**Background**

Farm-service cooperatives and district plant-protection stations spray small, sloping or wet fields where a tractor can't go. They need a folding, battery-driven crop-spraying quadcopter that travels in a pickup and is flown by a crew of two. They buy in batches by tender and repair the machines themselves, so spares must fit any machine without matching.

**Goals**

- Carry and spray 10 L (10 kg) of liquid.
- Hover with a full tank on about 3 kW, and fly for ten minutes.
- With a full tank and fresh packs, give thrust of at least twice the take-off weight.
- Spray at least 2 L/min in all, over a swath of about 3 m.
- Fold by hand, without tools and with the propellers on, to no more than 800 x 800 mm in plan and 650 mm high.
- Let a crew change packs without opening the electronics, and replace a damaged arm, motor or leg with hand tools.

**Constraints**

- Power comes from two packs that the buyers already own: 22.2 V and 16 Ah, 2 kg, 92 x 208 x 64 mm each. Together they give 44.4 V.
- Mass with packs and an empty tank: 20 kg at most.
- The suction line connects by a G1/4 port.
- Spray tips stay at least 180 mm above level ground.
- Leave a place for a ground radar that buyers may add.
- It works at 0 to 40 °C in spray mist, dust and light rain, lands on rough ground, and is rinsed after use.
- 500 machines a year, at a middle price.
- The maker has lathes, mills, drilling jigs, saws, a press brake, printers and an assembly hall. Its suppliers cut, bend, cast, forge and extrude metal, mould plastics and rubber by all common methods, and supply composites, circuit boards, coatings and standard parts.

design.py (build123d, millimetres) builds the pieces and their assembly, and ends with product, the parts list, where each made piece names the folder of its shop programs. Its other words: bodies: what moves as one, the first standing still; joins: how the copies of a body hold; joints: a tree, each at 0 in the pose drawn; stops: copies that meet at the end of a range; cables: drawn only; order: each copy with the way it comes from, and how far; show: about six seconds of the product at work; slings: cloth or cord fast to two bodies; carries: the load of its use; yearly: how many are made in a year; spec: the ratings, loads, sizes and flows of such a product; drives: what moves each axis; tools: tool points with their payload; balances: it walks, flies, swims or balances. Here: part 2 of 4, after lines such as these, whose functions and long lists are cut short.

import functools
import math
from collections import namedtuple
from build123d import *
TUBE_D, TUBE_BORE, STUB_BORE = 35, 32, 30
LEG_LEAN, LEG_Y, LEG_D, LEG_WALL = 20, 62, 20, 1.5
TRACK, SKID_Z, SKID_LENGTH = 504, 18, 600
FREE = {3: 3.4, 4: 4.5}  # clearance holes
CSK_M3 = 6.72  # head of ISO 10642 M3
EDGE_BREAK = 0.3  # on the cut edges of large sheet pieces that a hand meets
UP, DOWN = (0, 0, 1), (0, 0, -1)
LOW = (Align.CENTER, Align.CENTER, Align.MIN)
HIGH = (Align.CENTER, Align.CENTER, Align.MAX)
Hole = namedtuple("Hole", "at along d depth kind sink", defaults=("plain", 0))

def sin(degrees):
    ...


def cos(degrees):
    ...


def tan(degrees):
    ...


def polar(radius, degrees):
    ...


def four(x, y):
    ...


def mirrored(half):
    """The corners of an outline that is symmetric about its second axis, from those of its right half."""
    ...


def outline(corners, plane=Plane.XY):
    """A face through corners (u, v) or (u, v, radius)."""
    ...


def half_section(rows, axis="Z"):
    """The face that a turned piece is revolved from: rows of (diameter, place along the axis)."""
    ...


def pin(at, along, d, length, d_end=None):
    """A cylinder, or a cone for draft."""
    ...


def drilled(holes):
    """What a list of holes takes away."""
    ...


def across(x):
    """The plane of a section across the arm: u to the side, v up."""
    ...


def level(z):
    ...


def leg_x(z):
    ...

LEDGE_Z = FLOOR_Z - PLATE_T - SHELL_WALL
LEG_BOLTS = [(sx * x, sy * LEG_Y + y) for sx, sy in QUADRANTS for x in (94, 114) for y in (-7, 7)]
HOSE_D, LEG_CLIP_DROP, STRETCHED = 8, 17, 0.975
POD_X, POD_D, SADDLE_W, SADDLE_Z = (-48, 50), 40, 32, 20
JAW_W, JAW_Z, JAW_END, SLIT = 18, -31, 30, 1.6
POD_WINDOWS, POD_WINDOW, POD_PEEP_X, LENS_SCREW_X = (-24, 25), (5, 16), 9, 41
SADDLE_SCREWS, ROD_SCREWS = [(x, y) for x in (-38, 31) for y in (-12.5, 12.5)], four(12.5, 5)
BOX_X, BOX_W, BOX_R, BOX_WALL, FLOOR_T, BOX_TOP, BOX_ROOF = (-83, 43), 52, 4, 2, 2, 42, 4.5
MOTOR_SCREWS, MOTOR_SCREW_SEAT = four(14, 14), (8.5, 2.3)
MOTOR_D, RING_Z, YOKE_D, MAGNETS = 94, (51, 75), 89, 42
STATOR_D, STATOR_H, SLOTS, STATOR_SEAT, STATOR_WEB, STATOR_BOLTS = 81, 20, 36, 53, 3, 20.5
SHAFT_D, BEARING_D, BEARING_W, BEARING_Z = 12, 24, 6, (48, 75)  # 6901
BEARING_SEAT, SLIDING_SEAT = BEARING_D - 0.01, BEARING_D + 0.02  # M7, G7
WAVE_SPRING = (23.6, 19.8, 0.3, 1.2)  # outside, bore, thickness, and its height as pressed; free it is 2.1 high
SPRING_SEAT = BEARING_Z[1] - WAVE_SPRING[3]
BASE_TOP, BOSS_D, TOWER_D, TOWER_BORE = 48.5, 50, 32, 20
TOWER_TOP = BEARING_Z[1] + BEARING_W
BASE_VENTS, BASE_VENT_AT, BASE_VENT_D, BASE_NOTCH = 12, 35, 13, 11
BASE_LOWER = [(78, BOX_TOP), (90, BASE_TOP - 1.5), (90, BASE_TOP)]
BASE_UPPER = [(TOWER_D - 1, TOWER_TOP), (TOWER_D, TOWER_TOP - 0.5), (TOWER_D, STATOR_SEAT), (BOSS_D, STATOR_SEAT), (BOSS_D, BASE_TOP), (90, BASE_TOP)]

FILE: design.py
BASE_SEAT_UPPER = [(SLIDING_SEAT + 0.8, TOWER_TOP), (SLIDING_SEAT, TOWER_TOP - 0.4), (SLIDING_SEAT, SPRING_SEAT), (TOWER_BORE, SPRING_SEAT)]
BASE_SEAT_LOWER = [(BEARING_SEAT + 0.8, BOX_TOP), (BEARING_SEAT, BOX_TOP + 0.4), (BEARING_SEAT, BEARING_Z[0] + BEARING_W), (TOWER_BORE, BEARING_Z[0] + BEARING_W)]
BASE_HOLES = [Hole((x, y, BOX_TOP), UP, 4, STATOR_SEAT - BOX_TOP, "tap through") for x, y in MOTOR_SCREWS]
STATOR_SCREWS = [polar(STATOR_BOLTS, a) for a in (0, 90, 180, 270)]
STATOR_HOLES = [Hole((x, y, BOX_TOP), UP, 3, STATOR_SEAT - BOX_TOP, "tap through") for x, y in STATOR_SCREWS]
BASE_VENT_HOLES = [Hole((*polar(BASE_VENT_AT, 180 + k * 360 / BASE_VENTS), BOX_TOP), UP, BASE_VENT_D, BASE_TOP - BOX_TOP) for k in range(BASE_VENTS)]


def make_motor_base():
    with BuildPart() as base:
        revolve(half_section([*BASE_LOWER, *reversed(BASE_UPPER[:-1]), *BASE_SEAT_UPPER, *reversed(BASE_SEAT_LOWER)]), Axis.Z)
        add(drilled(BASE_HOLES + STATOR_HOLES + BASE_VENT_HOLES), mode=Mode.SUBTRACT)
        with Locations((-BASE_VENT_AT, 0, BOX_TOP)):
            Box(20, BASE_NOTCH, BASE_TOP - BOX_TOP, align=(Align.MAX, Align.CENTER, Align.MIN), mode=Mode.SUBTRACT)  # the phase wires' way
    return base.part


def make_wave_spring():
    outside, bore, t, high = WAVE_SPRING
    rims = [Edge.make_spline([(*polar(d / 2, a), (high - t) / 2 * (1 + cos(3 * a))) for a in range(0, 360, 10)], periodic=True) for d in (bore, outside)]
    with BuildPart() as spring:
        extrude(Face.make_surface_from_curves(*rims), t, dir=UP)
    return spring.part


COIL_OVER = 1.8


def make_stator():
    with BuildPart() as stator:
        with BuildSketch(level(RING_Z[0])):
            Circle(31)
            Circle(28, mode=Mode.SUBTRACT)
            with PolarLocations(STATOR_D / 2 - 5.5, SLOTS):
                Rectangle(10.6, 2.6)
            with PolarLocations(STATOR_D / 2 - 0.7, SLOTS):
                Rectangle(1.2, 5.4)
        extrude(amount=STATOR_H)
        with BuildSketch(level(RING_Z[0] - COIL_OVER)):
            with PolarLocations(35, SLOTS):
                Rectangle(7, 5.1)
        extrude(amount=STATOR_H + 2 * COIL_OVER)
        with BuildSketch(level(STATOR_SEAT)):
            Circle(29)
            Circle(TOWER_D / 2 + 0.03, mode=Mode.SUBTRACT)
            with Locations(*STATOR_SCREWS):
                Circle(FREE[3] / 2, mode=Mode.SUBTRACT)
        extrude(amount=STATOR_WEB)
    return stator.part


def make_magnet_ring():
    with BuildPart() as ring:
        with BuildSketch(level(RING_Z[0])):
            Circle(MOTOR_D / 2)
            Circle(YOKE_D / 2, mode=Mode.SUBTRACT)
        extrude(amount=RING_Z[1] - RING_Z[0])
        with BuildSketch(level(RING_Z[0])):
            with PolarLocations(STATOR_D / 2 + 2.5, MAGNETS):
                Rectangle(4, 5.2)
        extrude(amount=STATOR_H - 0.2)
    return ring.part


BELL_RIM, BELL_TOP, BELL_CEILING, FAN_TOP, FAN_SLOTS, FAN_W = 80.5, 87, 82, 78.5, 18, 8
BELL_FOOT = RING_Z[1] - 4
SPIGOT_D = YOKE_D + 0.06  # pressed into the magnet ring, with retaining compound: it grips with over 30 N m in frost, and harder when warm
BELL_SPIGOT = [(YOKE_D - 0.7, BELL_FOOT), (SPIGOT_D, BELL_FOOT + 0.4), (SPIGOT_D, RING_Z[1]), (MOTOR_D, RING_Z[1]), (MOTOR_D, BELL_RIM)]
BELL_CROWN = [(42, BELL_TOP), (46, BELL_TOP - 2), (MOTOR_D, BELL_RIM)]
BELL_INSIDE = [(85, BELL_FOOT), (85, FAN_TOP), (70, FAN_TOP), (40, BELL_CEILING), (SHAFT_D, BELL_CEILING)]
HUB_SCREWS, PIVOT_X = four(9, 9), 29
NUT_WELLS = [Hole((0, y, BELL_TOP), DOWN, 12, BELL_TOP - FAN_TOP) for y in (-PIVOT_X, PIVOT_X)]  # for the blade bolts' nuts, under the hub
BELL_HOLES = [Hole((x, y, BELL_TOP), DOWN, 3, BELL_TOP - BELL_CEILING, "tap through") for x, y in HUB_SCREWS]


def make_motor_bell():
    with BuildPart() as bell:
        revolve(half_section([*BELL_SPIGOT, *reversed(BELL_CROWN[:-1]), (SHAFT_D, BELL_TOP), *reversed(BELL_INSIDE)]), Axis.Z)
        with BuildSketch(level(BELL_FOOT)):
            with PolarLocations(MOTOR_D / 2 - 2, FAN_SLOTS):
                Rectangle(10, FAN_W)
        extrude(amount=FAN_TOP - BELL_FOOT, mode=Mode.SUBTRACT)
        add(drilled(BELL_HOLES + NUT_WELLS), mode=Mode.SUBTRACT)
    return bell.part


SHAFT_END, SHAFT_HEAD = BEARING_Z[0] + 0.2, (16, 2)
SHAFT_OUTSIDE = [(SHAFT_D - 1, SHAFT_END), (SHAFT_D, SHAFT_END + 0.5), (SHAFT_D, BELL_CEILING - 0.5), (SHAFT_D + 0.04, BELL_CEILING), (SHAFT_D + 0.04, BELL_TOP),
                 (SHAFT_HEAD[0] - 0.04, BELL_TOP), (SHAFT_HEAD[0] - 0.04, BELL_TOP + SHAFT_HEAD[1])]
SHAFT_HOLE = Hole((0, 0, SHAFT_END), UP, 5, 11, "tap")


def make_motor_shaft():
    with BuildPart() as shaft:
        revolve(half_section([(0, SHAFT_END), *SHAFT_OUTSIDE, (0, SHAFT_OUTSIDE[-1][1])]), Axis.Z)
        add(drilled([SHAFT_HOLE]), mode=Mode.SUBTRACT)
    return shaft.part


# The shaft's screw clamps bell, spacers and both inner rings, so that its pull doesn't pass the balls.
SPACER_D, SPACER_BORE, SHAFT_SPACER_L, BEARING_SPACER_L = 15.5, SHAFT_D + 0.2, BELL_CEILING - TOWER_TOP, BEARING_Z[1] - BEARING_Z[0] - BEARING_W
BEARING_SPACER_OUTSIDE = [(SPACER_D, 0), (TOWER_BORE - 1, 2), (TOWER_BORE - 1, BEARING_SPACER_L - 2), (SPACER_D, BEARING_SPACER_L)]


def make_bearing_spacer():
    with BuildPart() as spacer:
        revolve(half_section([(SPACER_BORE, 0), *BEARING_SPACER_OUTSIDE, (SPACER_BORE, BEARING_SPACER_L)]), Axis.Z)
    return spacer.part


def make_shaft_spacer():
    return make_ring(SPACER_BORE, SPACER_D, SHAFT_SPACER_L)


HUB_W, HUB_FLOOR, HUB_PLATE_T, POST_X = 28, 4, 3, (3, 13.7)
ROOT_R, ROOT_T, NECK_HALF, PIVOT_D, BLADE_BUSH_D = 15, 11, 14.6, 8, 12
GATE_FLAT = 0.5 - ROOT_R  # the root is packed through a wide gate on this flat
# So that it moulds without voids, the root has a narrow groove in each face, and the neck is ribbed from below
ROOT_GROOVE, ROOT_WEB = (19.2, 22.8), 5
# The slots between the ribs fan out with the neck. They start clear of the groove and end beyond the arch, so that the ribs run through without a notch
NECK_SLOTS = [(11.5, 10.5, 0), (14.5, 3.5, -2), (14.5, -3.5, -4), (11.5, -10.5, -6)]  # each from, and its place and angle toward the leading edge
NECK_SLOT_TO, NECK_SLOT_W, NECK_SKIN = 75, 2.8, 3.4
FRICTION_T, WAVE_WASHER, WAVE_GAP = 0.5, (8.4, 16, 0.5), 0.7  # a wave washer, 1.6 high when free, presses the root between two PTFE washers
HUB_H = HUB_FLOOR + ROOT_T + 2 * FRICTION_T + WAVE_GAP
BLADE_Z = BELL_TOP + HUB_FLOOR + FRICTION_T + ROOT_T / 2
HUB_TOP = BELL_TOP + HUB_H + HUB_PLATE_T
POST_CORNER = Vector(POST_X[1] - PIVOT_X, HUB_W / 2)
BLADE_FOLD = round(math.degrees(math.atan2(POST_CORNER.Y, POST_CORNER.X) - math.asin(NECK_HALF / POST_CORNER.length)), 1)  # the blade's neck meets the post
HUB_PLATE_HOLES = [*[Hole((x, y, HUB_PLATE_T), DOWN, FREE[3], HUB_PLATE_T, sink=CSK_M3) for x, y in HUB_SCREWS], *[Hole((x, 0, HUB_PLATE_T), DOWN, PIVOT_D, HUB_PLATE_T, "ream") for x in (-PIVOT_X, PIVOT_X)]]


def hub_plan():
    with BuildSketch() as plan:
        SlotOverall(2 * PIVOT_X + HUB_W - 2, HUB_W)
    return plan.sketch


def make_propeller_hub():
    with BuildPart() as hub:
        extrude(hub_plan(), HUB_FLOOR)
        with Locations(*[(way * sum(POST_X) / 2, 0, 0) for way in (-1, 1)]):
            Box(POST_X[1] - POST_X[0], HUB_W, HUB_H, align=LOW)
        Cylinder(SHAFT_HEAD[0] / 2, SHAFT_HEAD[1] + 0.3, align=LOW, mode=Mode.SUBTRACT)
        add([pin((x, y, 0), UP, FREE[3], HUB_H) for x, y in HUB_SCREWS] + [pin((x, 0, 0), UP, PIVOT_D, HUB_FLOOR) for x in (-PIVOT_X, PIVOT_X)], mode=Mode.SUBTRACT)
    return hub.part


def make_hub_plate():
    with BuildPart() as plate:
        extrude(hub_plan(), HUB_PLATE_T)
        add(drilled(HUB_PLATE_HOLES), mode=Mode.SUBTRACT)
    return plate.part


# The plain shank fills both reamed cheeks. The lock nut is drawn tight against its shoulder, so the thread carries none of the blade's pull
BOLT_SHOULDER, BOLT_WASHER, BOLT_RELIEF = HUB_H + HUB_PLATE_T, (5.3, 10, 1), (3.9, 1.5)
BOLT_THREAD, BOLT_END, BOLT_HEAD = -BOLT_SHOULDER - BOLT_RELIEF[1], -BOLT_SHOULDER - 8.8, (10, 2.8)  # a hexagon for the socket head
BOLT_OUTSIDE = [(4, BOLT_END), (5, BOLT_END + 0.5), (5, -BOLT_SHOULDER), (PIVOT_D - 0.65, -BOLT_SHOULDER), (PIVOT_D - 0.05, 0.3 - BOLT_SHOULDER), (PIVOT_D - 0.05, 0), (11.6, 0), (11.6, BOLT_HEAD[1])]


def bolt_hexagon():
    with BuildSketch() as hexagon:
        RegularPolygon(BOLT_HEAD[0] / 2, 6, major_radius=False)
    return hexagon.sketch


def make_blade_bolt():
    with BuildPart() as bolt:
        revolve(half_section([(0, BOLT_END), *BOLT_OUTSIDE[:-1], (BOLT_OUTSIDE[-1][0], 0.8), (0, 0.8)]), Axis.Z)
        revolve(half_section([(BOLT_RELIEF[0], BOLT_THREAD), (PIVOT_D, BOLT_THREAD), (PIVOT_D, -BOLT_SHOULDER), (BOLT_RELIEF[0], -BOLT_SHOULDER)]), Axis.Z, mode=Mode.SUBTRACT)
        extrude(bolt_hexagon(), BOLT_HEAD[1])
    return bolt.part


# The blade from its pivot outward: station, leading edge (y, z), trailing edge (y, z), thickness, land at the edges
# At full thrust it pulls with 2.7 kN and lifts 75 N.
BLADE_ROWS = [(2, NECK_HALF, 0, -NECK_HALF, 0, 10.4, 9.6), (9, NECK_HALF, 0, -NECK_HALF, 0, 10.4, 9.6), (17, NECK_HALF, 0, -NECK_HALF, 0, 10.4, 9.2), (26, NECK_HALF, 2, -17, -2, 9.8, 6.4),
              (40, 16, 5, -26, -7, 8.4, 2.8), (60, 21, 8, -38, -15, 6.2, 1.2), (85, 25, 5, -44, -22, 5, 0.9), (107, 25.5, 3, -43, -21, 4.7, 0.9), (130, 25, 1, -41, -19, 4.5, 0.9),
              (165, 23, -2, -37, -17, 4.3, 0.9), (200, 21, -4, -33, -15, 4, 0.9), (240, 18, -4, -28.5, -12, 3.5, 0.9), (280, 15, -4, -24, -9, 3, 0.9), (308, 12.5, -4, -21, -8, 2.6, 0.9),
              (332, 9, -4, -18, -7, 2.2, 0.9), (348, 4, -4, -16.5, -6, 1.8, 0.9), (360, -3, -4, -15, -5, 1.4, 0.9)]
CHORD = (0, 0.04, 0.14, 0.3, 0.5, 0.7, 0.87, 1)


def blade_skin(row, hand, side):
    """Points on a section's upper (1), lower (-1) or middle (0) line, from the leading edge back."""
    x, y0, z0, y1, z1, thick, land = row
    twist = min(max(x - BLADE_ROWS[2][0], 0) / 40, 1)  # the root is a plain bar with slightly domed faces, the aerofoil grows out of it
    points = []
    for c in CHORD:
        swell = (1 - twist) * (4 * c * (1 - c)) ** 0.5 + twist * 2.6 * c ** 0.5 * (1 - c)
        camber = twist * 0.16 * (y0 - y1) * c * (1 - c)
        points.append((x, hand * (y0 + c * (y1 - y0)), z0 + c * (z1 - z0) + camber + side * (land + (thick - land) * swell) / 2))
    return points


def aerofoil(hand):
    sections = []
    for row in BLADE_ROWS:
        upper, lower = blade_skin(row, hand, 1), blade_skin(row, hand, -1)[::-1]
        sections.append(Face(Wire([Edge.make_spline(upper), Edge.make_line(upper[-1], lower[0]), Edge.make_spline(lower), Edge.make_line(lower[-1], upper[0])])))
    with BuildPart() as form:
        loft(sections)
    return form.part


def neck_slots(hand):
    """Their floors follow the blade's upper face."""
    with BuildPart() as slots:
        with BuildSketch(level(ROOT_T / 2)):
            for start, y, angle in NECK_SLOTS:
                half = (NECK_SLOT_TO - start) / 2
                SlotCenterPoint((start + half, hand * (y + half * tan(angle))), (start, hand * y), NECK_SLOT_W - 0.2)
        extrude(amount=-2 * ROOT_T, taper=-1)
        add(Pos(0, 0, -NECK_SKIN) * aerofoil(hand), mode=Mode.INTERSECT)
    return slots.part


def make_blade(hand, ribbed=True):
    with BuildPart() as blade:
        add(aerofoil(hand))
        revolve(half_section([(0, -ROOT_T / 2), (2 * ROOT_R - 0.2, -ROOT_T / 2), (2 * ROOT_R, 0), (2 * ROOT_R - 0.2, ROOT_T / 2), (0, ROOT_T / 2)]), Axis.Z)
        extrude(outline([(GATE_FLAT, 0), (GATE_FLAT + 0.2, ROOT_T), (-ROOT_R - 1, ROOT_T), (-ROOT_R - 1, -ROOT_T), (GATE_FLAT + 0.2, -ROOT_T)], Plane.XZ), ROOT_R, both=True, mode=Mode.SUBTRACT)
        for way in (1, -1):
            inner, outer = ROOT_GROOVE
            revolve(half_section([(inner - 0.2, way * ROOT_T / 2), (inner, way * ROOT_WEB / 2), (outer, way * ROOT_WEB / 2), (outer + 0.2, way * ROOT_T / 2)]), Axis.Z, mode=Mode.SUBTRACT)
        if ribbed:
            add(neck_slots(hand), mode=Mode.SUBTRACT)
        Cylinder(BLADE_BUSH_D / 2, ROOT_T, mode=Mode.SUBTRACT)
    return blade.part


def make_blade_bush():  # the root is moulded round it
    with BuildPart() as bush:
        Cylinder(BLADE_BUSH_D / 2, ROOT_T)
        Cylinder(PIVOT_D / 2, ROOT_T, mode=Mode.SUBTRACT)
    return bush.part


def make_anticlockwise_blade(ribbed=True):
    return make_blade(1, ribbed)


def make_clockwise_blade():
    return make_blade(-1)


LENS_D, LENS_L, LENS_SKIRT, LENS_BORE, LENS_TAB = 38, 14, 14, 30.6, (20, 33, 10)  # tab: width, drop, length
LENS_DOME_R, LENS_TAB_R = 3, 1.2  # the inside corners of dome and tab
LAMP_D, LAMP_T, LAMP_X, LAMP_PADS = 30, 1.6, -4.6, (-8, 0)
LENS_HOLES = [Hole((LENS_SCREW_X - POD_X[1], way * TUBE_D / 2, 0), (0, -way, 0), 2.7, 3.5) for way in (-1, 1)]


def make_lens(holes=LENS_HOLES):
    """Its origin is at the pod clamp's end."""
    wide, drop, long = LENS_TAB
    tab = lambda wall: outline(mirrored([(wide / 2 - wall, wall - drop, 5 - wall), (wide / 2 - wall, -12)]), Plane.YZ)
    outside = [(TUBE_D - 0.5, -LENS_SKIRT), (TUBE_D - 0.2, 0), (LENS_D, 0), (LENS_D - 0.6, LENS_L - 6), (LENS_D - 5, LENS_L - 2), (LENS_D - 14, LENS_L), (0, LENS_L)]
    inside = [(0, LENS_L - 2.4), (LENS_D - 15, LENS_L - 2.4, LENS_DOME_R), (LENS_BORE - 1, LENS_L - 5.5, LENS_DOME_R), (LENS_BORE, -LENS_SKIRT)]
    with BuildPart() as lens:
        revolve(half_section([(0, -LENS_SKIRT), *outside], "X"), Axis.X)
        extrude(tab(0), long, taper=2)
        pocket = (extrude(tab(2), long - 2, taper=2, mode=Mode.PRIVATE) - pin((0, 0, 0), (1, 0, 0), TUBE_D + 0.4, long, TUBE_D + 0.8)).solid()
        add(pocket.fillet(LENS_TAB_R, [e for e in pocket.edges() if e.center().X > long - 3 or e.center().X > 1 and e.center().Z > -LENS_D / 2]), mode=Mode.SUBTRACT)
        revolve(outline([(-LENS_SKIRT, 0), *[(x, d / 2, *radius) for d, x, *radius in inside]]), Axis.X, mode=Mode.SUBTRACT)
        for angle in (90, 210, 330):  # ribs that the lamp board lies on
            add(pin((LAMP_X + LAMP_T, *polar(LENS_BORE / 2 - 0.9, angle)), (1, 0, 0), 2.4, 13.5, 2.9))
        if holes:
            add(drilled(holes), mode=Mode.SUBTRACT)
    return lens.part


def make_lamp_board():
    with BuildPart() as board:
        Cylinder(LAMP_D / 2, LAMP_T, align=LOW)
    return board.part


ROD_PLATE, ROD_PLATE_T = (54, 32), 3
ROD_Z = JAW_Z - ROD_PLATE_T  # top of the rod's socket
ROD_D, ROD_WALL, ROD_L, ROD_SLOT = 14, 1.5, 148, (-61, 32, 7.5)  # slot: its middle, length, width
ROD_FLANGE, ROD_FLANGE_T, ROD_SOCKET_D, ROD_SOCKET_L = 35, 4, 20, 46
ROD_SOCKET_OUTSIDE = [(ROD_SOCKET_D - 2, -ROD_SOCKET_L), (ROD_SOCKET_D, 1 - ROD_SOCKET_L), (ROD_SOCKET_D, -ROD_FLANGE_T), (ROD_FLANGE - 1, -ROD_FLANGE_T), (ROD_FLANGE, 0.5 - ROD_FLANGE_T), (ROD_FLANGE, 0)]
ROD_SOCKET_BORE = ROD_D + 0.1
ROD_SET_Z = -11
ROD_SOCKET_HOLES = [*[Hole((x, y, 0), DOWN, FREE[3], ROD_FLANGE_T) for x, y in ROD_SCREWS], Hole((0, -ROD_SOCKET_D / 2, ROD_SET_Z), (0, 1, 0), 3, 4, "tap through")]
NOZZLE_LUG = (3.5, -12.8, -3.5)  # half its width, and its screw's place
NOZZLE_Z, NOZZLE_L, VALVE_Z = -175, 46, -26  # its top, its length to the cap, its valve's axis


def rod_plate_plan():
    with BuildSketch() as plan:
        RectangleRounded(*ROD_PLATE, 5)
        with Locations(*ROD_SCREWS):
            Circle(FREE[3] / 2, mode=Mode.SUBTRACT)
    return plan.sketch


def make_rod_plate():
    with BuildPart() as plate:
        extrude(rod_plate_plan(), ROD_PLATE_T)
    return plate.part


def make_rod_socket():
    with BuildPart() as socket:
        revolve(half_section([*ROD_SOCKET_OUTSIDE, (ROD_SOCKET_BORE, 0), (ROD_SOCKET_BORE, -ROD_SOCKET_L)]), Axis.Z)
        add(drilled(ROD_SOCKET_HOLES), mode=Mode.SUBTRACT)
    return socket.part


def rod_slot():
    """The hose goes in here."""
    with BuildSketch(Plane.YZ) as slot:
        with Locations((0, ROD_SLOT[0])):
            SlotOverall(*ROD_SLOT[1:], rotation=90)
    return slot.sketch


def make_nozzle_rod():
    with BuildPart() as rod:
        Cylinder(ROD_D / 2, ROD_L, align=HIGH)
        Cylinder(ROD_D / 2 - ROD_WALL, ROD_L, align=HIGH, mode=Mode.SUBTRACT)
        extrude(rod_slot(), -ROD_D, mode=Mode.SUBTRACT)
    return rod.part


def make_nozzle():
    seat = ROD_Z - ROD_L - NOZZLE_Z
    with BuildPart() as nozzle:
        revolve(half_section([(0, 0), (19, 0), (19, -7), (17, -8), (17, -14), (22, -14), (22, -16), (16, -17), (16, -40), (19, -41), (19, -NOZZLE_L), (15, -NOZZLE_L), (15, -56), (0, -56)]), Axis.Z)
        with Locations((0, 0, VALVE_Z)):
            add(Solid.revolve(half_section([(0, 0), (18, 0), (18, -15), (26, -15), (26, -28), (17, -30), (16, -41), (0, -41)], "X"), 360, Axis.X))  # the anti-drip valve
        add([pin((-15, y, VALVE_Z + z), (-1, 0, 0), 4, 13) for y, z in (polar(13, a) for a in range(30, 360, 60))])
        with Locations((0, NOZZLE_LUG[1], NOZZLE_LUG[2])):
            Box(2 * NOZZLE_LUG[0], 8, 7)
            Box(1.2, 14, 7, mode=Mode.SUBTRACT)  # the clamp's slit
            Cylinder(FREE[3] / 2, 2 * NOZZLE_LUG[0], rotation=(0, 90, 0), mode=Mode.SUBTRACT)
        add([pin((0, 0, 0), DOWN, ROD_D, -seat), pin((0, 0, 0), DOWN, 6, 16), pin((0, 0, 0), DOWN, 4, 56)], mode=Mode.SUBTRACT)
    return nozzle.part


def make_nozzle_cap():
    with BuildPart() as cap:
        revolve(half_section([(15, 0), (23, 0), (23, -14), (19, -16), (18, -23), (9, -23), (7, -26), (1, -26), (4, -10), (15, -10)]), Axis.Z)
        with PolarLocations(12, 4, 5), Locations((0, 0, -1)):
            Box(4, 3, 14, align=HIGH)  # wings for a quarter turn
    return cap.part


# ---------------------------------------------------------------- tank
TANK_WALL, TANK_EDGE, TANK_BLEND, SNOUT_BLEND, NECK_ROOT = 3, 10, 6, 14, 1.5  # wall thickness
TANK_TOP, TANK_BOTTOM, WAIST_Z, WAIST_X = 287, 107, 184, 175
SHOULDER_X, SIDE_FRONT, SIDE_REAR = 138, -105, 112
CHEEK = (112, -188, 243)  # where the waist line ends beside the snout
BROW_Y, BILGE = -150, (96, 130)
TAIL = (112, 178, 212)  # the rear corner of the waist line
KEEL_X, KEEL_REAR = 74, -10
NECK_AT, NECK_LEAN, NECK_D, NECK_H, NECK_MOUTH, NECK_PITCH = (0, -208, 277), 10, 102, 36, 90, 3
NECK = Plane(NECK_AT, x_dir=(1, 0, 0), z_dir=(0, -sin(NECK_LEAN), cos(NECK_LEAN)))
NECK_LAND, NECK_SEAT, LAND_SLOPE, SPIGOT_WALL = 108, 2, 25, 2  # neck and outlet are spin-welded into the moulding
SNOUT_X, SNOUT_SLOPE = 70, 39
BAY_X, BAY_FRONT, BAY_FLOOR = 102, -120, 258  # the battery's recess
PAD_X, PAD_Y, PAD_TOP, PAD_R, PAD_FLARE = 50, -176, 204, 32, 10  # the arched seat for a radar under the snout
STEP_Z = 278  # the shoulders step down beside each leg
NOTCH_X, NOTCH_W, SEAT_Z = 121, 40, 224  # the tank rests on its clamps here
PUMP_BAY_X, PUMP_BAY_FRONT, PUMP_SEAT_Z = 54, 48, 196
OUTLET_Y, OUTLET_D, OUTLET_Z, OUTLET_BORE, OUTLET_PITCH = -60, 36, 80, 22, 2
INSERT_D, INSERT_L, INSERT_HOLE = 5, 8, 9.5
HANGER_X, TRAY_HOLES, PUMP_PLATE_HOLES = 137, four(70, 80), [(x, y + 103) for x, y in four(36, 34)]
GUARD_PLACES = [(x, OUTLET_Y) for x in (-56, 56)]  # the outlet guard's screws
CHIN = Vector(0, -sin(SNOUT_SLOPE), -cos(SNOUT_SLOPE))  # the snout's underside faces this way


def on_chin(x, up):
    return x, SIDE_FRONT - up * cos(SNOUT_SLOPE), TANK_BOTTOM + up * sin(SNOUT_SLOPE)


HANGER_INSERTS = [((x, y, SEAT_Z), UP) for x, y in four(HANGER_X, LEG_Y)]
TRAY_INSERTS = [((x, y, BAY_FLOOR), DOWN) for x, y in TRAY_HOLES]
PUMP_INSERTS = [((x, y, PUMP_SEAT_Z), UP) for x, y in PUMP_PLATE_HOLES]
GUARD_INSERTS = [((x, y, TANK_BOTTOM), UP) for x, y in GUARD_PLACES]
SPARE_INSERTS = [((x, PAD_Y, 180), (0, 1, 0)) for x in (-24, 24)] + [(on_chin(x, up), tuple(-CHIN)) for up in (20, 55) for x in (-36, 36)]  # off the mould's pull: loose pins core them
TANK_INSERTS = HANGER_INSERTS + TRAY_INSERTS + PUMP_INSERTS + GUARD_INSERTS + SPARE_INSERTS


def facet(a, b, c):
    """The plane through three corners, facing away from the tank's middle."""
    a, b, c = Vector(a), Vector(b), Vector(c)
    normal = (b - a).cross(c - a).normalized()
    return a, normal if normal.dot(a - Vector(0, -40, 200)) > 0 else -normal


def ridge(a, b):
    """The facet that runs straight across the tank between two corners."""
    return facet(a, b, (a[0] - 10, *a[1:]))


def faceted(blank, facets, radius, wall):
    """The blank cut by facets (point, normal) and their mirror images, with every edge rounded; wall."""
    for point, normal in facets:
        point, normal = Vector(point), Vector(normal).normalized()
        for side in (1, -1) if abs(normal.X) > 1e-6 else (1,):
            spot = point - normal * radius
            blank = blank.split(Plane((side * spot.X, spot.Y, spot.Z), z_dir=(side * normal.X, normal.Y, normal.Z)), Keep.BOTTOM)
    return blank.solid().offset_3d([], radius - wall, kind=Kind.ARC)


def radar_arch(wall):
    """The recess under the snout; wall: so far outside of it."""
    deep, slant = 120, wall / cos(PAD_FLARE) - wall * tan(PAD_FLARE)
    section = lambda y, grow: outline(mirrored([(PAD_X + grow, TANK_BOTTOM - 20), (PAD_X + grow, PAD_TOP + grow, PAD_R + grow)]), Plane.XZ.offset(-y))
    with BuildPart() as arch:
        loft([section(PAD_Y + wall, slant), section(PAD_Y + wall - deep, slant + deep * tan(PAD_FLARE))], ruled=True)
        fillet(arch.faces().sort_by(Axis.Y)[-1].edges().sort_by(Axis.Z)[1:], TANK_BLEND + 2 + wall)
    return arch.part


def tank_form(wall):
    """The tank's outside, or with wall the room in it."""
    block = Solid.make_box(600, 800, 500, Plane((-300, -400, 0)))
    waist, waist_rear = (WAIST_X, SIDE_FRONT, WAIST_Z), (WAIST_X, SIDE_REAR, WAIST_Z)
    shoulder, shoulder_rear = (SHOULDER_X, SIDE_FRONT, TANK_TOP), (SHOULDER_X, SIDE_REAR, TANK_TOP)
    bilge, bilge_rear = (BILGE[0], SIDE_FRONT - 5, BILGE[1]), (BILGE[0], 50, BILGE[1])
    top = (shoulder, UP)
    hull = [top, facet(waist, waist_rear, shoulder), facet(waist, shoulder, CHEEK), ridge(CHEEK, (0, BROW_Y, TANK_TOP)),
            facet(waist, waist_rear, bilge), facet(waist, CHEEK, bilge), ridge(CHEEK, bilge), ((0, 0, TANK_BOTTOM + 12), DOWN),
            facet(waist_rear, shoulder_rear, TAIL), ridge(TAIL, (0, TAIL[1] - 18, TANK_TOP)), facet(waist_rear, TAIL, bilge_rear), ridge(TAIL, bilge_rear)]
    keel = [((0, 0, TANK_BOTTOM), DOWN), ((0, 0, 165), UP), ((KEEL_X, 0, TANK_BOTTOM), (1, 0, -1)), ((110, 0, 0), (1, 0, 0)), (on_chin(0, 0), CHIN),
            ((KEEL_X, SIDE_FRONT, TANK_BOTTOM), (0.6, -1, -0.5)), ((0, KEEL_REAR, TANK_BOTTOM), (0, 0.45, -1))]
    nose = outline(mirrored([(SNOUT_X - TANK_EDGE, -60), (SNOUT_X - TANK_EDGE, NECK_AT[1] - SNOUT_X + TANK_EDGE, SNOUT_X - TANK_EDGE - 4)]))
    snout = [(NECK.origin, NECK.z_dir), ((0, 0, TANK_TOP - 2), UP), (on_chin(0, 0), CHIN), ((0, 0, TANK_BOTTOM), DOWN)]
    bay = [((0, 0, BAY_FLOOR), DOWN), ((BAY_X, 0, BAY_FLOOR), (1, 0, -0.1)), ((0, BAY_FRONT, BAY_FLOOR), (0, -1, -0.1))]
    pump_bay = [((0, 0, PUMP_SEAT_Z), UP), ((PUMP_BAY_X, 0, PUMP_SEAT_Z), (1, 0, 0.15)), ((0, PUMP_BAY_FRONT, PUMP_SEAT_Z), (0, -1, 0.15))]
    steps = [[((0, 0, STEP_Z), DOWN), *[((0, y + way * NOTCH_W / 2, STEP_Z), (0, way, -1)) for way in (-1, 1)]] for y in (-LEG_Y, LEG_Y)]
    notches = []
    for y in (-LEG_Y, LEG_Y):
        notch = [((0, 0, SEAT_Z), UP), ((0, y + NOTCH_W / 2, SEAT_Z), (0, 1, 0.05)), ((0, y - NOTCH_W / 2, SEAT_Z), (0, -1, 0.05))]
        right = faceted(Solid.make_box(200, 800, 500, Plane((NOTCH_X + TANK_BLEND, -400, 0))), notch, TANK_BLEND, -wall)
        notches += [right, right.mirror(Plane.YZ)]
    bosses = [pin(Vector(at) - Vector(along), along, INSERT_D + 2 * wall, INSERT_HOLE + 1 + wall) for at, along in TANK_INSERTS]
    if wall:
        bosses = [boss.fillet(wall, [boss.edges().filter_by(GeomType.CIRCLE).sort_by_distance(at)[-1]]) for boss, (at, _) in zip(bosses, TANK_INSERTS)]
    with BuildPart() as form:
        add(faceted(block, hull, TANK_EDGE, wall))
        add(faceted(Solid.extrude(nose, (0, 0, 400)), snout, TANK_EDGE, wall))
        fillet(form.edges(Select.NEW), SNOUT_BLEND + wall)
        add(faceted(block, keel, TANK_EDGE, wall))
        add([faceted(Solid.make_box(600, 800, 20, Plane((-300, -400, STEP_Z))), step, TANK_BLEND + 2, -wall) for step in steps], mode=Mode.SUBTRACT)
        fillet(form.edges(Select.NEW), TANK_BLEND - wall)
        add([*[faceted(block, recess, TANK_BLEND + 2, -wall) for recess in (bay, pump_bay)], radar_arch(wall)], mode=Mode.SUBTRACT)
        fillet(form.edges(Select.NEW), TANK_BLEND - wall)
        add(notches, mode=Mode.SUBTRACT)
        fillet(form.edges(Select.NEW), TANK_BLEND - wall)
        land = NECK_LAND - 2 * wall * tan(45 - LAND_SLOPE / 2)
        add(pin(NECK.origin + NECK.z_dir * (NECK_SEAT - wall), -NECK.z_dir, land, 10, land + 20 * tan(LAND_SLOPE)))
        fillet(form.edges(Select.NEW), NECK_ROOT + wall)
        add(bosses, mode=Mode.SUBTRACT)
    return form.part


TANK_HOLES = [Hole(tuple(NECK.origin + NECK.z_dir * NECK_SEAT), tuple(-NECK.z_dir), NECK_MOUTH + 2 * SPIGOT_WALL, TANK_WALL + 1),
              Hole((0, OUTLET_Y, TANK_BOTTOM), UP, OUTLET_BORE + 2 * SPIGOT_WALL, TANK_WALL + 1)]


@functools.cache
def make_tank():
    with BuildPart() as tank:
        add(tank_form(0))
        add(tank_form(TANK_WALL), mode=Mode.SUBTRACT)
        add(drilled(TANK_HOLES), mode=Mode.SUBTRACT)
    return tank.part


NECK_FLANGE, NECK_THREAD_FROM, OUTLET_THREAD_TO = (106, NECK_SEAT + 2), 20, OUTLET_Z + 15
NECK_OUTSIDE = [(NECK_D - 3, NECK_H), (NECK_D, NECK_H - 1.5), (NECK_D, NECK_FLANGE[1]), NECK_FLANGE, (NECK_FLANGE[0], NECK_SEAT)]
NECK_SPIGOT = [(TANK_HOLES[0].d - 1.2, NECK_SEAT - TANK_WALL), (TANK_HOLES[0].d - 0.2, NECK_SEAT - TANK_WALL + 0.5), (TANK_HOLES[0].d - 0.2, NECK_SEAT), (NECK_FLANGE[0], NECK_SEAT)]
SEAL_LAND = (24.5, 0.8)  # only this narrow land squeezes the strainer's rim, so that a hand turns the cap
OUTLET_THREAD_FROM = OUTLET_Z + SEAL_LAND[1]
OUTLET_OUTSIDE = [(SEAL_LAND[0], OUTLET_Z), (SEAL_LAND[0] + 1.6, OUTLET_THREAD_FROM), (OUTLET_D - 2.4, OUTLET_THREAD_FROM), (OUTLET_D, OUTLET_THREAD_FROM + 1.2), (OUTLET_D, TANK_BOTTOM - 3), (OUTLET_D + 6, TANK_BOTTOM - 2), (OUTLET_D + 6, TANK_BOTTOM)]
OUTLET_SPIGOT = [(TANK_HOLES[1].d - 1.2, TANK_BOTTOM + TANK_WALL), (TANK_HOLES[1].d - 0.2, TANK_BOTTOM + TANK_WALL - 0.5), (TANK_HOLES[1].d - 0.2, TANK_BOTTOM), OUTLET_OUTSIDE[-1]]


def make_weld_fitting(outside, spigot, bore):
    with BuildPart() as fitting:
        revolve(half_section([(bore, outside[0][1]), *outside, *reversed(spigot[:-1]), (bore, spigot[0][1])]), Axis.Z)
    return fitting.part


def make_filler_neck():
    return make_weld_fitting(NECK_OUTSIDE, NECK_SPIGOT, NECK_MOUTH)


def make_tank_outlet():
    return make_weld_fitting(OUTLET_OUTSIDE, OUTLET_SPIGOT, OUTLET_BORE)


GASKET_D, GASKET_T, SQUEEZE = 98.2, 2, 0.85  # the cap's recess; the strainer's rubber rim, and the share of it that is left when it is squeezed
# The cap's gasket is closed-cell EPDM sponge, which a hand squeezes. It is wider than its recess and than the thread's core, so it stays in the cap
CAP_GASKET_D, CAP_GASKET_T, CAP_GASKET_GAP = 99.5, 2.5, 1.7
CAP_D, CAP_WALL, CAP_RIM, CAP_FLUTES, CAP_FLUTE_DEEP = 110, 3, 19, 12, 1.8
CAP_INSIDE = NECK_H + CAP_GASKET_GAP
CAP_TOP, CAP_CEILING, CAP_RELIEF = CAP_INSIDE + CAP_WALL, CAP_INSIDE + 0.5, (CAP_INSIDE - 6, CAP_INSIDE - 1)
VENT_D, VENT_HEAD, CAP_RIB = 8, 28, 1.2
TETHER_Z = CAP_TOP + CAP_RIB  # the tether lies on the cap's rim and boss
TETHER_W, TETHER_T, TETHER_EYE, TETHER_PIN = 14, 1.6, 6, (-61, 9.5)
TETHER_BOW = -80  # the bow gives the cap room to come off its thread
RING_D, RING_H, RING_LUG = 107, 11, 4
RING_FOOT, RING_LEAD_IN = TETHER_PIN[1] - RING_H / 2, 0.5  # the bore is narrowest just above its lead-in


def make_tank_cap():
    with BuildPart() as cap:
        revolve(half_section([(NECK_D, CAP_RIM), (CAP_D, CAP_RIM), (CAP_D - 1, CAP_TOP - 3), (CAP_D - 7, CAP_TOP), (VENT_D, CAP_TOP), (VENT_D, CAP_CEILING), (NECK_MOUTH, CAP_CEILING),
                              (NECK_MOUTH + 1, CAP_INSIDE), (GASKET_D, CAP_INSIDE), (GASKET_D, CAP_RELIEF[1]), (NECK_D, CAP_RELIEF[1])]), Axis.Z)
        with PolarLocations(CAP_D / 2 - CAP_FLUTE_DEEP + 40, CAP_FLUTES):
            add(pin((0, 0, CAP_RIM), UP, 80, 30, 81.2), mode=Mode.SUBTRACT)
        revolve(half_section([(CAP_D - 8, CAP_TOP), (CAP_D - 9, TETHER_Z), (CAP_D - 13, TETHER_Z), (CAP_D - 14, CAP_TOP)]), Axis.Z)  # the rim
        revolve(half_section([(VENT_D, CAP_TOP), (VENT_D, TETHER_Z), (VENT_D + 6, TETHER_Z), (VENT_D + 7, CAP_TOP)]), Axis.Z)  # the vent's boss
        with PolarLocations(32, 3, 90), Locations((0, 0, CAP_TOP)):
            add(Solid.extrude_taper(outline([(-16, -1.5), (16, -1.5), (16, 1.5), (-16, 1.5)]), (0, 0, CAP_RIB), 15))  # stiffening spokes
    return cap.part

def make_cap_gasket():
    with BuildPart() as gasket:
        Cylinder(CAP_GASKET_D / 2, CAP_GASKET_T, align=LOW)
        Cylinder(NECK_MOUTH / 2 + 0.5, CAP_GASKET_T, align=LOW, mode=Mode.SUBTRACT)
    return gasket.part


def make_vent():
    seat = TETHER_Z + TETHER_T + 0.2
    with BuildPart() as vent:
        revolve(half_section([(3, seat + 3), (VENT_HEAD - 4, seat + 3), (VENT_HEAD, seat + 1.5), (VENT_HEAD, seat), (VENT_D, seat), (VENT_D, CAP_CEILING),
                              (VENT_D + 1, CAP_CEILING), (VENT_D - 2, CAP_INSIDE - 4), (3, CAP_INSIDE - 4)]), Axis.Z)
    return vent.part


TETHER_HOLES = [Hole((0, 0, TETHER_Z + TETHER_T), DOWN, VENT_D + 0.5, TETHER_T)]


def tether_side():
    top = TETHER_Z + TETHER_T / 2
    with BuildSketch(Plane.YZ) as side:
        with BuildLine():
            FilletPolyline((9, top), (TETHER_BOW, top), (TETHER_BOW, TETHER_PIN[1] + 11), TETHER_PIN, radius=10)
        trace(line_width=TETHER_T)
        with Locations(TETHER_PIN):
            Circle(4)
            Circle(FREE[3] / 2, mode=Mode.SUBTRACT)
    return side.sketch


def make_cap_tether(holes=TETHER_HOLES):
    with BuildPart() as tether:
        extrude(tether_side(), TETHER_W / 2, both=True, taper=0.6)
        waist = TETHER_PIN[1] + RING_H / 2 + 0.5
        extrude(outline(mirrored([(TETHER_EYE / 2, 0), (TETHER_EYE / 2, waist), (TETHER_W, waist + TETHER_W), (TETHER_W, 2 * CAP_TOP)]), Plane.XZ), CAP_D, both=True, mode=Mode.INTERSECT)
        if holes:
            add(drilled(holes), mode=Mode.SUBTRACT)
    return tether.part


RING_GAP = TETHER_EYE / 2 + 0.5
RING_HOLES = [Hole((RING_GAP + RING_LUG, *TETHER_PIN), (-1, 0, 0), FREE[3], 2 * (RING_GAP + RING_LUG))]


def ring_lead_in():
    return pin((0, 0, RING_FOOT), UP, NECK_D + 2 * RING_LEAD_IN, RING_LEAD_IN, NECK_D)


def make_neck_ring(holes=RING_HOLES):
    with BuildPart() as ring:
        add(pin((0, 0, RING_FOOT), UP, RING_D, RING_H, RING_D - 0.4))
        extrude(outline(mirrored([(RING_GAP + RING_LUG, TETHER_PIN[0] - 5, 1), (RING_GAP + RING_LUG, -NECK_D / 3)]), level(RING_FOOT)), RING_H, taper=0.6)
        add([ring_lead_in(), pin((0, 0, RING_FOOT + RING_LEAD_IN), UP, NECK_D, RING_H, NECK_D + 0.25)], mode=Mode.SUBTRACT)
        extrude(outline(mirrored([(RING_GAP, -RING_D), (RING_GAP, 0)]), level(RING_FOOT)), RING_H, taper=-0.6, mode=Mode.SUBTRACT)
        if holes:
            add(drilled(holes), mode=Mode.SUBTRACT)
    return ring.part


PORT_D, PORT_PITCH = 13.16, 1.337  # G1/4
OUTLET_CAP_D, OUTLET_CAP_H, OUTLET_CAP_FLOOR, OUTLET_RELIEF = 44, 23, 8, 3.15
OUTLET_FLUTES, OUTLET_FLUTE_D, OUTLET_FLUTE_L = 8, 12, 18
OUTLET_FLUTE_AT = OUTLET_CAP_D / 2 - 1.8 + OUTLET_FLUTE_D / 2
OUTLET_CAP_Z = OUTLET_Z - SQUEEZE * GASKET_T - OUTLET_CAP_FLOOR
OUTLET_CAP_OUTSIDE = [(OUTLET_CAP_D - 4, 0), (OUTLET_CAP_D, 2), (OUTLET_CAP_D, OUTLET_CAP_H - 0.5), (OUTLET_CAP_D - 1, OUTLET_CAP_H)]


def make_outlet_cap():
    floor, relief = OUTLET_CAP_FLOOR, OUTLET_CAP_FLOOR + OUTLET_RELIEF
    with BuildPart() as cap:
        revolve(half_section([*OUTLET_CAP_OUTSIDE, (OUTLET_D, OUTLET_CAP_H), (OUTLET_D, relief), (OUTLET_D + 0.4, relief), (OUTLET_D + 0.4, floor), (PORT_D, floor), (PORT_D, 0)]), Axis.Z)
        with PolarLocations(OUTLET_FLUTE_AT, OUTLET_FLUTES):
            Cylinder(OUTLET_FLUTE_D / 2, OUTLET_FLUTE_L, align=LOW, mode=Mode.SUBTRACT)
    return cap.part


def make_strainer():  # a mesh thimble on a rubber rim
    with BuildPart() as strainer:
        revolve(half_section([(16, 0), (33, 0), (33, GASKET_T), (OUTLET_BORE + 0.2, GASKET_T), (OUTLET_BORE + 0.2, 5), (20, 6), (18, 36), (0, 36), (0, 35), (16, 35)]), Axis.Z)
        with Locations(*[(0, 0, z) for z in (10, 18, 26)]):
            Box(30, 6, 5, mode=Mode.SUBTRACT)
            Box(6, 30, 5, mode=Mode.SUBTRACT)
    return strainer.part


# The guard keeps stubble off the elbow. It comes off by hand, because the outlet's cap unscrews downward
GUARD_T, GUARD_BEND, GUARD_INSIDE, GUARD_FOOT, GUARD_DEEP, GUARD_W = 1.5, 2, 40, 68, 67, 64  # half widths inside and over the feet; depth under the tank; length
GUARD_HOLE_D, GUARD_WASHER, GUARD_SCREW = 6.5, (4.2, 14, 2), (4, 10, 16, 3.5)  # wide holes, for the scatter of the moulded tank; screw: thread, length, head's width and height


def make_outlet_guard():
    """Its origin is on the tank's underside."""
    t, x, low, bend = GUARD_T, GUARD_INSIDE, -GUARD_DEEP, GUARD_BEND
    with BuildPart() as guard:
        extrude(outline(mirrored([(x + t, low, bend + t), (x + t, -t, bend), (GUARD_FOOT, -t), (GUARD_FOOT, 0), (x, 0, bend + t), (x, low + t, bend)]), Plane.XZ), GUARD_W / 2, both=True)
        fillet(guard.edges().filter_by(Axis.Z).sort_by(SortBy.LENGTH)[:4], 6)  # the feet's corners
        add([pin((at[0], 0, -t), UP, GUARD_HOLE_D, t) for at in GUARD_PLACES], mode=Mode.SUBTRACT)
    return guard.part


def make_guard_screw():
    d, length, head, high = GUARD_SCREW
    with BuildPart() as screw:
        revolve(half_section([(0, -length), (0.77 * d, -length), (d, 0.12 * d - length), (d, 0), (head, 0), (head, high), (0, high)]), Axis.Z)
    return screw.part


PACK, PACK_X = (92, 208, 64), 48
TRAY_T, TRAY_BEND, TRAY_LIP_W, TRAY_LIPS, TRAY_CORNER, PAD_T = 1.5, 2, 155, (53, 42), 12, 5  # lips: the front one's height, the rear one's
LIP_FOOT = 7  # above it the lips' edges are broken
PACK_Z = BAY_FLOOR + TRAY_T + PAD_T
STRAP_Z, STRAP_W, STRAP_T, STRAP_SLOT_X, STRAP_SLOT_W = PACK_Z + 4, 20, 1.5, 20, 5  # the strap is threaded through two slots in the front lip
TRAY_X, TRAY_Y, PACK_PLAY = 92, 100, 6  # the strap draws the packs to the front lip; the rear one leaves room for long or swollen ones
TRAY_INSIDE = (PACK[1] / 2 + STRAP_T, PACK[1] / 2 + STRAP_T + PACK_PLAY)
TRAY_SLOTS = [(x, y) for x in (-30, 30) for y in range(-32, 33, 16)]
TRAY_SLOT, TRAY_SLOT_ANGLE = (44, 8), 30
TRAY_SCREW_SLOT, PAD_HOLE_D = (8, 4.8), 12  # the slots point to the middle and take up the tank's shrinkage; with no washer, the heads stay well under the packs
PATCHES, PATCH = four(46, 62), 25  # two mushroom-head patches hold each pack down with 300 N, and peel when it is tipped up; each pair is drawn as one


def tray_floor():
    with BuildSketch() as floor:
        RectangleRounded(2 * TRAY_X, 2 * TRAY_Y, 5)
        with Locations(*[Location((x, y, 0), math.copysign(TRAY_SLOT_ANGLE, x)) for x, y in TRAY_SLOTS]):
            SlotOverall(*TRAY_SLOT, mode=Mode.SUBTRACT)
        with Locations(*[Location((x, y, 0), math.degrees(math.atan2(y, x))) for x, y in TRAY_HOLES]):
            SlotOverall(*TRAY_SCREW_SLOT, mode=Mode.SUBTRACT)
    return floor.sketch


def strap_slots(middle):
    with BuildSketch() as slots:
        with Locations((-STRAP_SLOT_X, middle), (STRAP_SLOT_X, middle)):
            RectangleRounded(STRAP_SLOT_W, STRAP_W + 2, 1)
    return slots.sketch


def make_battery_tray():
    t, half = TRAY_T, TRAY_LIP_W / 2
    with BuildPart() as tray:
        extrude(tray_floor(), t)
        for way, y, high in zip((-1, 1), TRAY_INSIDE, TRAY_LIPS):
            bend = [(way * (TRAY_Y - 1), 0), (way * (y + t), 0, TRAY_BEND + t), (way * (y + t), LIP_FOOT), (way * y, LIP_FOOT), (way * y, t, TRAY_BEND), (way * (TRAY_Y - 1), t)]
            extrude(outline(bend, Plane.YZ), half, both=True)
            lip = extrude(outline(mirrored([(half, LIP_FOOT), (half, high, TRAY_CORNER)]), Plane.XZ.offset(-way * y)), -way * t, mode=Mode.PRIVATE).solid()
            add(lip.chamfer(EDGE_BREAK, None, [edge for face in lip.faces().filter_by(Axis.Y) for edge in face.edges().sort_by(Axis.Z)[1:]]))
        extrude(Plane.XZ.offset(TRAY_INSIDE[0]) * strap_slots(STRAP_Z - BAY_FLOOR + STRAP_W / 2), t, mode=Mode.SUBTRACT)
    return tray.part


def pad_plan():
    with BuildSketch() as pad:
        RectangleRounded(2 * TRAY_X - 4, 2 * TRAY_Y - 4, 5)
        RectangleRounded(122, 154, 3, mode=Mode.SUBTRACT)
        with Locations(*TRAY_HOLES):
            Circle(PAD_HOLE_D / 2, mode=Mode.SUBTRACT)
    return pad.sketch


def make_battery_pad():
    with BuildPart() as pad:
        extrude(pad_plan(), PAD_T)
    return pad.part


def make_battery():
    with BuildPart() as pack:
        Box(*PACK, align=LOW)
        fillet(pack.edges(), 2.5)
    return pack.part


def make_battery_patch():
    with BuildPart() as patch:
        Box(PATCH, PATCH, PAD_T, align=LOW)
    return patch.part


def make_battery_strap():  # round both packs, and outside the front lip between its slots
    x, y, bight, lip = PACK_X + PACK[0] / 2, PACK[1] / 2, STRAP_SLOT_X - STRAP_SLOT_W / 2, TRAY_INSIDE[0] + TRAY_T
    band = lambda t: outline(mirrored([(bight + t, -lip - t), (bight + t, -y - t), (x + t, -y - t, 2.5 + t), (x + t, y + t, 2.5 + t)]))
    with BuildPart() as strap:
        extrude(band(STRAP_T), STRAP_W)
        extrude(band(0), STRAP_W, mode=Mode.SUBTRACT)
    return strap.part


PUMP_Y, PUMP_PLATE, PUMP_PLATE_T = 103, (86, 82), 3
PUMP_PLATE_HOLE_D = 6.5  # wide, for the scatter of the moulded tank, and bridged by thick washers
PUMP_FEET = [(x, y + PUMP_Y) for x, y in four(17, 17)]
PUMP_AT, PUMP_D, PUMP_PORT = (0, PUMP_Y, PUMP_SEAT_Z - 37), 56, (46, 57)
PUMP_FOOT = PUMP_SEAT_Z - PUMP_PLATE_T - PUMP_AT[2]
PUMP_PLATE_SINKS = [Hole((x, y - PUMP_Y, PUMP_PLATE_T), DOWN, FREE[3], PUMP_PLATE_T, sink=CSK_M3) for x, y in PUMP_FEET]


def pump_plate_plan():
    with BuildSketch() as plan:
        RectangleRounded(*PUMP_PLATE, 7)
        with Locations(*[(x, y - PUMP_Y) for x, y in PUMP_PLATE_HOLES]):
            Circle(PUMP_PLATE_HOLE_D / 2, mode=Mode.SUBTRACT)
        with Locations((-32, 0), (32, 0)):
            SlotOverall(50, 10, rotation=90, mode=Mode.SUBTRACT)
        Circle(13, mode=Mode.SUBTRACT)
    return plan.sketch


def make_pump_plate():
    with BuildPart() as plate:
        extrude(pump_plate_plan(), PUMP_PLATE_T)
        add(drilled(PUMP_PLATE_SINKS), mode=Mode.SUBTRACT)
    return plate.part


def make_pump():
    reach, port_y = PUMP_PORT
    with BuildPart() as pump:
        add(pin((0, -36, 0), (0, 1, 0), PUMP_D, 76))
        fillet(pump.edges().sort_by(Axis.Y)[0], 5)
        extrude(outline([(x, z, 9) for x, z in four(PUMP_D / 2, PUMP_D / 2)], Plane.XZ.offset(-40)), -34)  # the head with diaphragm and valves
        with Locations((0, 0, PUMP_FOOT)):
            Box(46, 46, 16, align=HIGH)
        add(pin((-reach, port_y, 0), (1, 0, 0), 17, 2 * reach))
        add([pin((x, 74, z), (0, 1, 0), 6, 2) for x, z in four(20, 20)])
        add([pin((0, -30, 0), (0, 1, 0), 44, 40), pin((0, -36, 0), (0, 1, 0), 8, 62), pin((0, 26, 0), (0, 1, 0), 26, 12)], mode=Mode.SUBTRACT)
        add([pin((-reach, port_y, 0), (1, 0, 0), 10, 16), pin((reach, port_y, 0), (-1, 0, 0), 8, 16)], mode=Mode.SUBTRACT)
        add([pin((x, y - PUMP_Y, PUMP_FOOT), DOWN, 3, 7) for x, y in PUMP_FEET], mode=Mode.SUBTRACT)
    return pump.part


def make_pump_rotor():
    with BuildPart() as rotor:
        add([pin((0, -29.8, 0), (0, 1, 0), 42, 39.6), pin((0, -35, 0), (0, 1, 0), 7.95, 63), pin((2, 27, 0), (0, 1, 0), 19, 8)])  # bell, shaft, eccentric
    return rotor.part


# ---------------------------------------------------------------- landing gear; a leg's pieces have z up the leg and x outward
LEG_TOP = (LEDGE_Z - SKID_Z) / cos(LEG_LEAN)  # along the leg, from the skid's axis to the shell
LEG_SEAT, LEG_L = 14, 426
FITTING_BORE, FITTING_LEAD_IN = LEG_D + 0.1, 0.4  # the drawn, anodised leg slides in by hand, and the pinch screws take up the play
FITTING_W, FITTING_IN, FITTING_OUT, FITTING_SCREW, FITTING_EDGE = 25, -12.5, 18, 13.5, 1.5
LEG_SOCKET_L, LEG_SOCKET_SCREWS, LEG_SOCKET_REACH = 55, (-33, -48), 121
HANGER_Z, HANGER_L, HANGER_SCREWS, HANGER_T = 237, 30, (-8, 8), 5
TANK_WASHER = (4.3, 12, 1.6)  # DIN 7349: it bridges the wide holes of clamp and pump plate
HANGER_AT = (HANGER_Z - SKID_Z) / cos(LEG_LEAN)
SAW_D, SAW_W, SAW_AT, SAW_FROM = 40, 1.5, 29, -34  # the slit and its run-out
LEG_UP = (sin(LEG_LEAN), 0, cos(LEG_LEAN))  # upright, as a leg's pieces see it


def from_leg(x, z, origin):
    """A place given in the product's x and z, as seen from the point of the right legs at height origin."""
    dx, dz = x - leg_x(origin), z - origin
    return dx * cos(LEG_LEAN) + dz * sin(LEG_LEAN), dz * cos(LEG_LEAN) - dx * sin(LEG_LEAN)


def leg_socket_side():
    outer = from_leg(LEG_SOCKET_REACH, LEDGE_Z, LEDGE_Z)
    return outline([(FITTING_IN, FITTING_IN * -tan(LEG_LEAN), 2), (FITTING_IN, -LEG_SOCKET_L, 2), (FITTING_OUT, -LEG_SOCKET_L, 4), (FITTING_OUT, outer[1] - 14, 8), (outer[0], outer[1] - 5, 3), (*outer, 2)])


def hanger_side():
    tip, edge = HANGER_X - 8, HANGER_L / 2
    top, under = from_leg(tip, SEAT_Z, HANGER_Z), from_leg(tip, SEAT_Z - HANGER_T, HANGER_Z)
    root = (FITTING_IN, top[1] - (FITTING_IN - top[0]) * tan(LEG_LEAN))
    return outline([(*top, 2), (*under, 2), (under[0] + (under[1] + edge) / tan(LEG_LEAN), -edge, 4), (FITTING_OUT, -edge, 4), (FITTING_OUT, edge, 4), (FITTING_IN, edge, 2), (*root, 6.5)])


def pinch_holes(places):
    """Screws across a fitting's slit."""
    return [Hole((FITTING_SCREW, way * FITTING_W / 2, z), (0, -way, 0), d, FITTING_W / 2, kind) for z in places for way, d, kind in ((-1, FREE[3], "plain"), (1, 3, "tap through"))]


def on_leg(x, y, z, origin):
    u, v = from_leg(x, z, origin)
    return u, y, v


LEG_SOCKET_BORE = Hole((0, 0, -LEG_SOCKET_L), UP, FITTING_BORE, LEG_SOCKET_L - LEG_SEAT, "ream", FITTING_BORE + 2 * FITTING_LEAD_IN)
LEG_SOCKET_HOLES = [Hole(on_leg(x, y + LEG_Y, LEDGE_Z, LEDGE_Z), tuple(-v for v in LEG_UP), 4, 9, "tap") for x, y in LEG_BOLTS[:4]]
HANGER_BORE = Hole((0, 0, HANGER_L / 2), DOWN, FITTING_BORE, HANGER_L + 4, "ream", FITTING_BORE + 2 * FITTING_LEAD_IN)
HANGER_HOLES = [Hole(on_leg(HANGER_X, 0, SEAT_Z - HANGER_T, HANGER_Z), LEG_UP, 6, HANGER_T)]  # wide, for the scatter of the moulded tank


def make_fitting(side, holes, slit):
    with BuildPart() as fitting:
        extrude(Plane.XZ * side, FITTING_W / 2, both=True)
        chamfer([e for face in fitting.faces().filter_by(Axis.Y) for e in face.edges()], FITTING_EDGE)
        add(drilled(holes), mode=Mode.SUBTRACT)
        with BuildSketch(Plane.XZ):
            with Locations((SAW_AT, slit - 50)):
                SlotCenterToCenter(100, SAW_D, rotation=90)
        extrude(amount=SAW_W / 2, both=True, mode=Mode.SUBTRACT)
    return fitting.part


def make_leg_socket():
    return make_fitting(leg_socket_side(), [LEG_SOCKET_BORE, *LEG_SOCKET_HOLES, *pinch_holes(LEG_SOCKET_SCREWS)], SAW_FROM)


def make_tank_clamp():
    return make_fitting(hanger_side(), [HANGER_BORE, *HANGER_HOLES, *pinch_holes(HANGER_SCREWS)], HANGER_L)


def make_tube(d, wall, length):
    with BuildPart() as tube:
        with BuildSketch():
            Circle(d / 2)
            Circle(d / 2 - wall, mode=Mode.SUBTRACT)
        extrude(amount=length)
    return tube.part


FOAM_D, FOAM_WALL, FOAM_L, PLUG_HEAD = 36, 8.25, 210, 2
SKID_L = SKID_LENGTH - 2 * PLUG_HEAD


def make_leg():
    return make_tube(LEG_D, LEG_WALL, LEG_L)


def make_skid():
    return make_tube(LEG_D, LEG_WALL, SKID_L)


def make_skid_foam():
    return make_tube(FOAM_D, FOAM_WALL, FOAM_L)


def make_skid_plug():
    bore = LEG_D - 2 * LEG_WALL
    ribs = [row for z in (-3, -6, -9) for row in ((bore - 0.4, z), (bore + 0.4, z), (bore + 0.4, z - 1), (bore - 0.4, z - 2))]
    with BuildPart() as plug:
        revolve(half_section([(0, PLUG_HEAD), (LEG_D - 3, PLUG_HEAD), (LEG_D - 0.6, 0), (bore - 0.4, 0), *ribs, (bore - 2, -12), (bore - 4, -12), (bore - 4, -1), (0, -1)]), Axis.Z)
    return plug.part


TEE_D, TEE_L, TEE_H, TEE_GAP, TEE_EAR, TEE_SCREW = 26, 46, 38, 0.3, 4, (17.5, 17.5)
TEE_BOSS, TEE_PILOT = (6.6, 10), 2.2  # the halves are alike: each has a boss for its fellow's screw


def tee_seats(d=LEG_D):
    return [pin((0, -TEE_L, 0), (0, 1, 0), d, 2 * TEE_L), pin((0, 0, 4), UP, d, 2 * TEE_H)]


def make_tee_half():
    y, z = TEE_SCREW
    with BuildPart() as tee:
        add([pin((0, -TEE_L, 0), (0, 1, 0), TEE_D, 2 * TEE_L), pin((0, 0, 0), UP, TEE_D - 0.2, 2 * TEE_H)])
        extrude(outline(mirrored([(y + 5, 0), (y + 5, z + 3, 5), (TEE_D / 2 - 2, TEE_H - 5)]), Plane.YZ), TEE_EAR, taper=2)
        extrude(outline(mirrored([(TEE_L / 2, -TEE_D), (TEE_L / 2, TEE_H)]), across(TEE_GAP)), TEE_D, taper=1.5, mode=Mode.INTERSECT)
        add(pin((TEE_GAP, -y, z), (1, 0, 0), TEE_BOSS[0], TEE_BOSS[1] - TEE_GAP, TEE_BOSS[0] - 0.4))
        add(tee_seats(), mode=Mode.SUBTRACT)
        add([pin((0, y, z), (1, 0, 0), 3.2, TEE_EAR, 3.3), pin((0, -y, z), (1, 0, 0), TEE_PILOT + 0.1, TEE_BOSS[1], TEE_PILOT - 0.1)], mode=Mode.SUBTRACT)
    return tee.part


# ---------------------------------------------------------------- bought fittings
ELBOW_AXIS, ELBOW_REACH, ELBOW_TURN = 16.5, 24, 130  # push-in elbow G1/4, 10 mm tube
TEE_REACH, TEE_SEAT, RELEASE_H, REDUCER_L = 18, 7, 3, 28
COLLET_L = 4
SIDE_TEE, SPLITTER, FLOW_METER = (131, -25, 431), (78, 5, 105), (78, 70, 105)
REDUCER_AT, REDUCER_SLOPE = (-43, 0, -58), 45


def make_elbow_stud():
    with BuildPart() as stud:
        with BuildSketch():
            RegularPolygon(8, 6, major_radius=False)
        extrude(amount=5.5)
        Cylinder(PORT_D / 2, 7, align=HIGH)
        Cylinder(4.5, 9.5, align=LOW)
        Cylinder(3.5, 40, mode=Mode.SUBTRACT)
    return stud.part


def make_elbow():
    with BuildPart() as elbow:
        add([pin((0, 0, 5.5), UP, 16, ELBOW_AXIS + 3), pin((0, 0, ELBOW_AXIS), (1, 0, 0), 18, ELBOW_REACH)])
        add([pin((0, 0, 5.5), UP, 9, ELBOW_AXIS - 2), pin((0, 0, ELBOW_AXIS), (1, 0, 0), 7, ELBOW_REACH), pin((8, 0, ELBOW_AXIS), (1, 0, 0), 10, ELBOW_REACH)], mode=Mode.SUBTRACT)
    return elbow.part


def make_push_in_tee():
    ways = ((1, 0, 0), (-1, 0, 0), DOWN)
    with BuildPart() as tee:
        add([pin((-TEE_REACH, 0, 0), (1, 0, 0), 12, 2 * TEE_REACH), pin((0, 0, 0), DOWN, 11, TEE_REACH), *[pin(Vector(way) * 8, way, 15, TEE_REACH - 8) for way in ways]])
        add([pin((-TEE_REACH, 0, 0), (1, 0, 0), 6, 2 * TEE_REACH), pin((0, 0, 0), DOWN, 5.5, TEE_REACH), *[pin(Vector(way) * TEE_SEAT, way, HOSE_D, TEE_REACH) for way in ways]], mode=Mode.SUBTRACT)
        add([pin(Vector(way) * (TEE_REACH - COLLET_L), way, HOSE_D + 2, COLLET_L) for way in ways], mode=Mode.SUBTRACT)
    return tee.part


def make_reducer():
    end = REDUCER_L / 2
    with BuildPart() as reducer:
        revolve(half_section([(10, -end), (15, -end), (15, -4), (10, -1), (10, 2), (13, 5), (13, end), (8, end), (8, end - COLLET_L), (6, end - COLLET_L), (6, 2), (4, 2), (4, -2), (8, -2),
                              (8, COLLET_L - end), (10, COLLET_L - end)]), Axis.Z)
    return reducer.part


def make_release_collar(hose):
    with BuildPart() as collar:
        revolve(half_section([(hose, -COLLET_L), (hose + 2, -COLLET_L), (hose + 2, 0), (hose + 6, 0), (hose + 6, RELEASE_H), (hose, RELEASE_H)]), Axis.Z)
    return collar.part
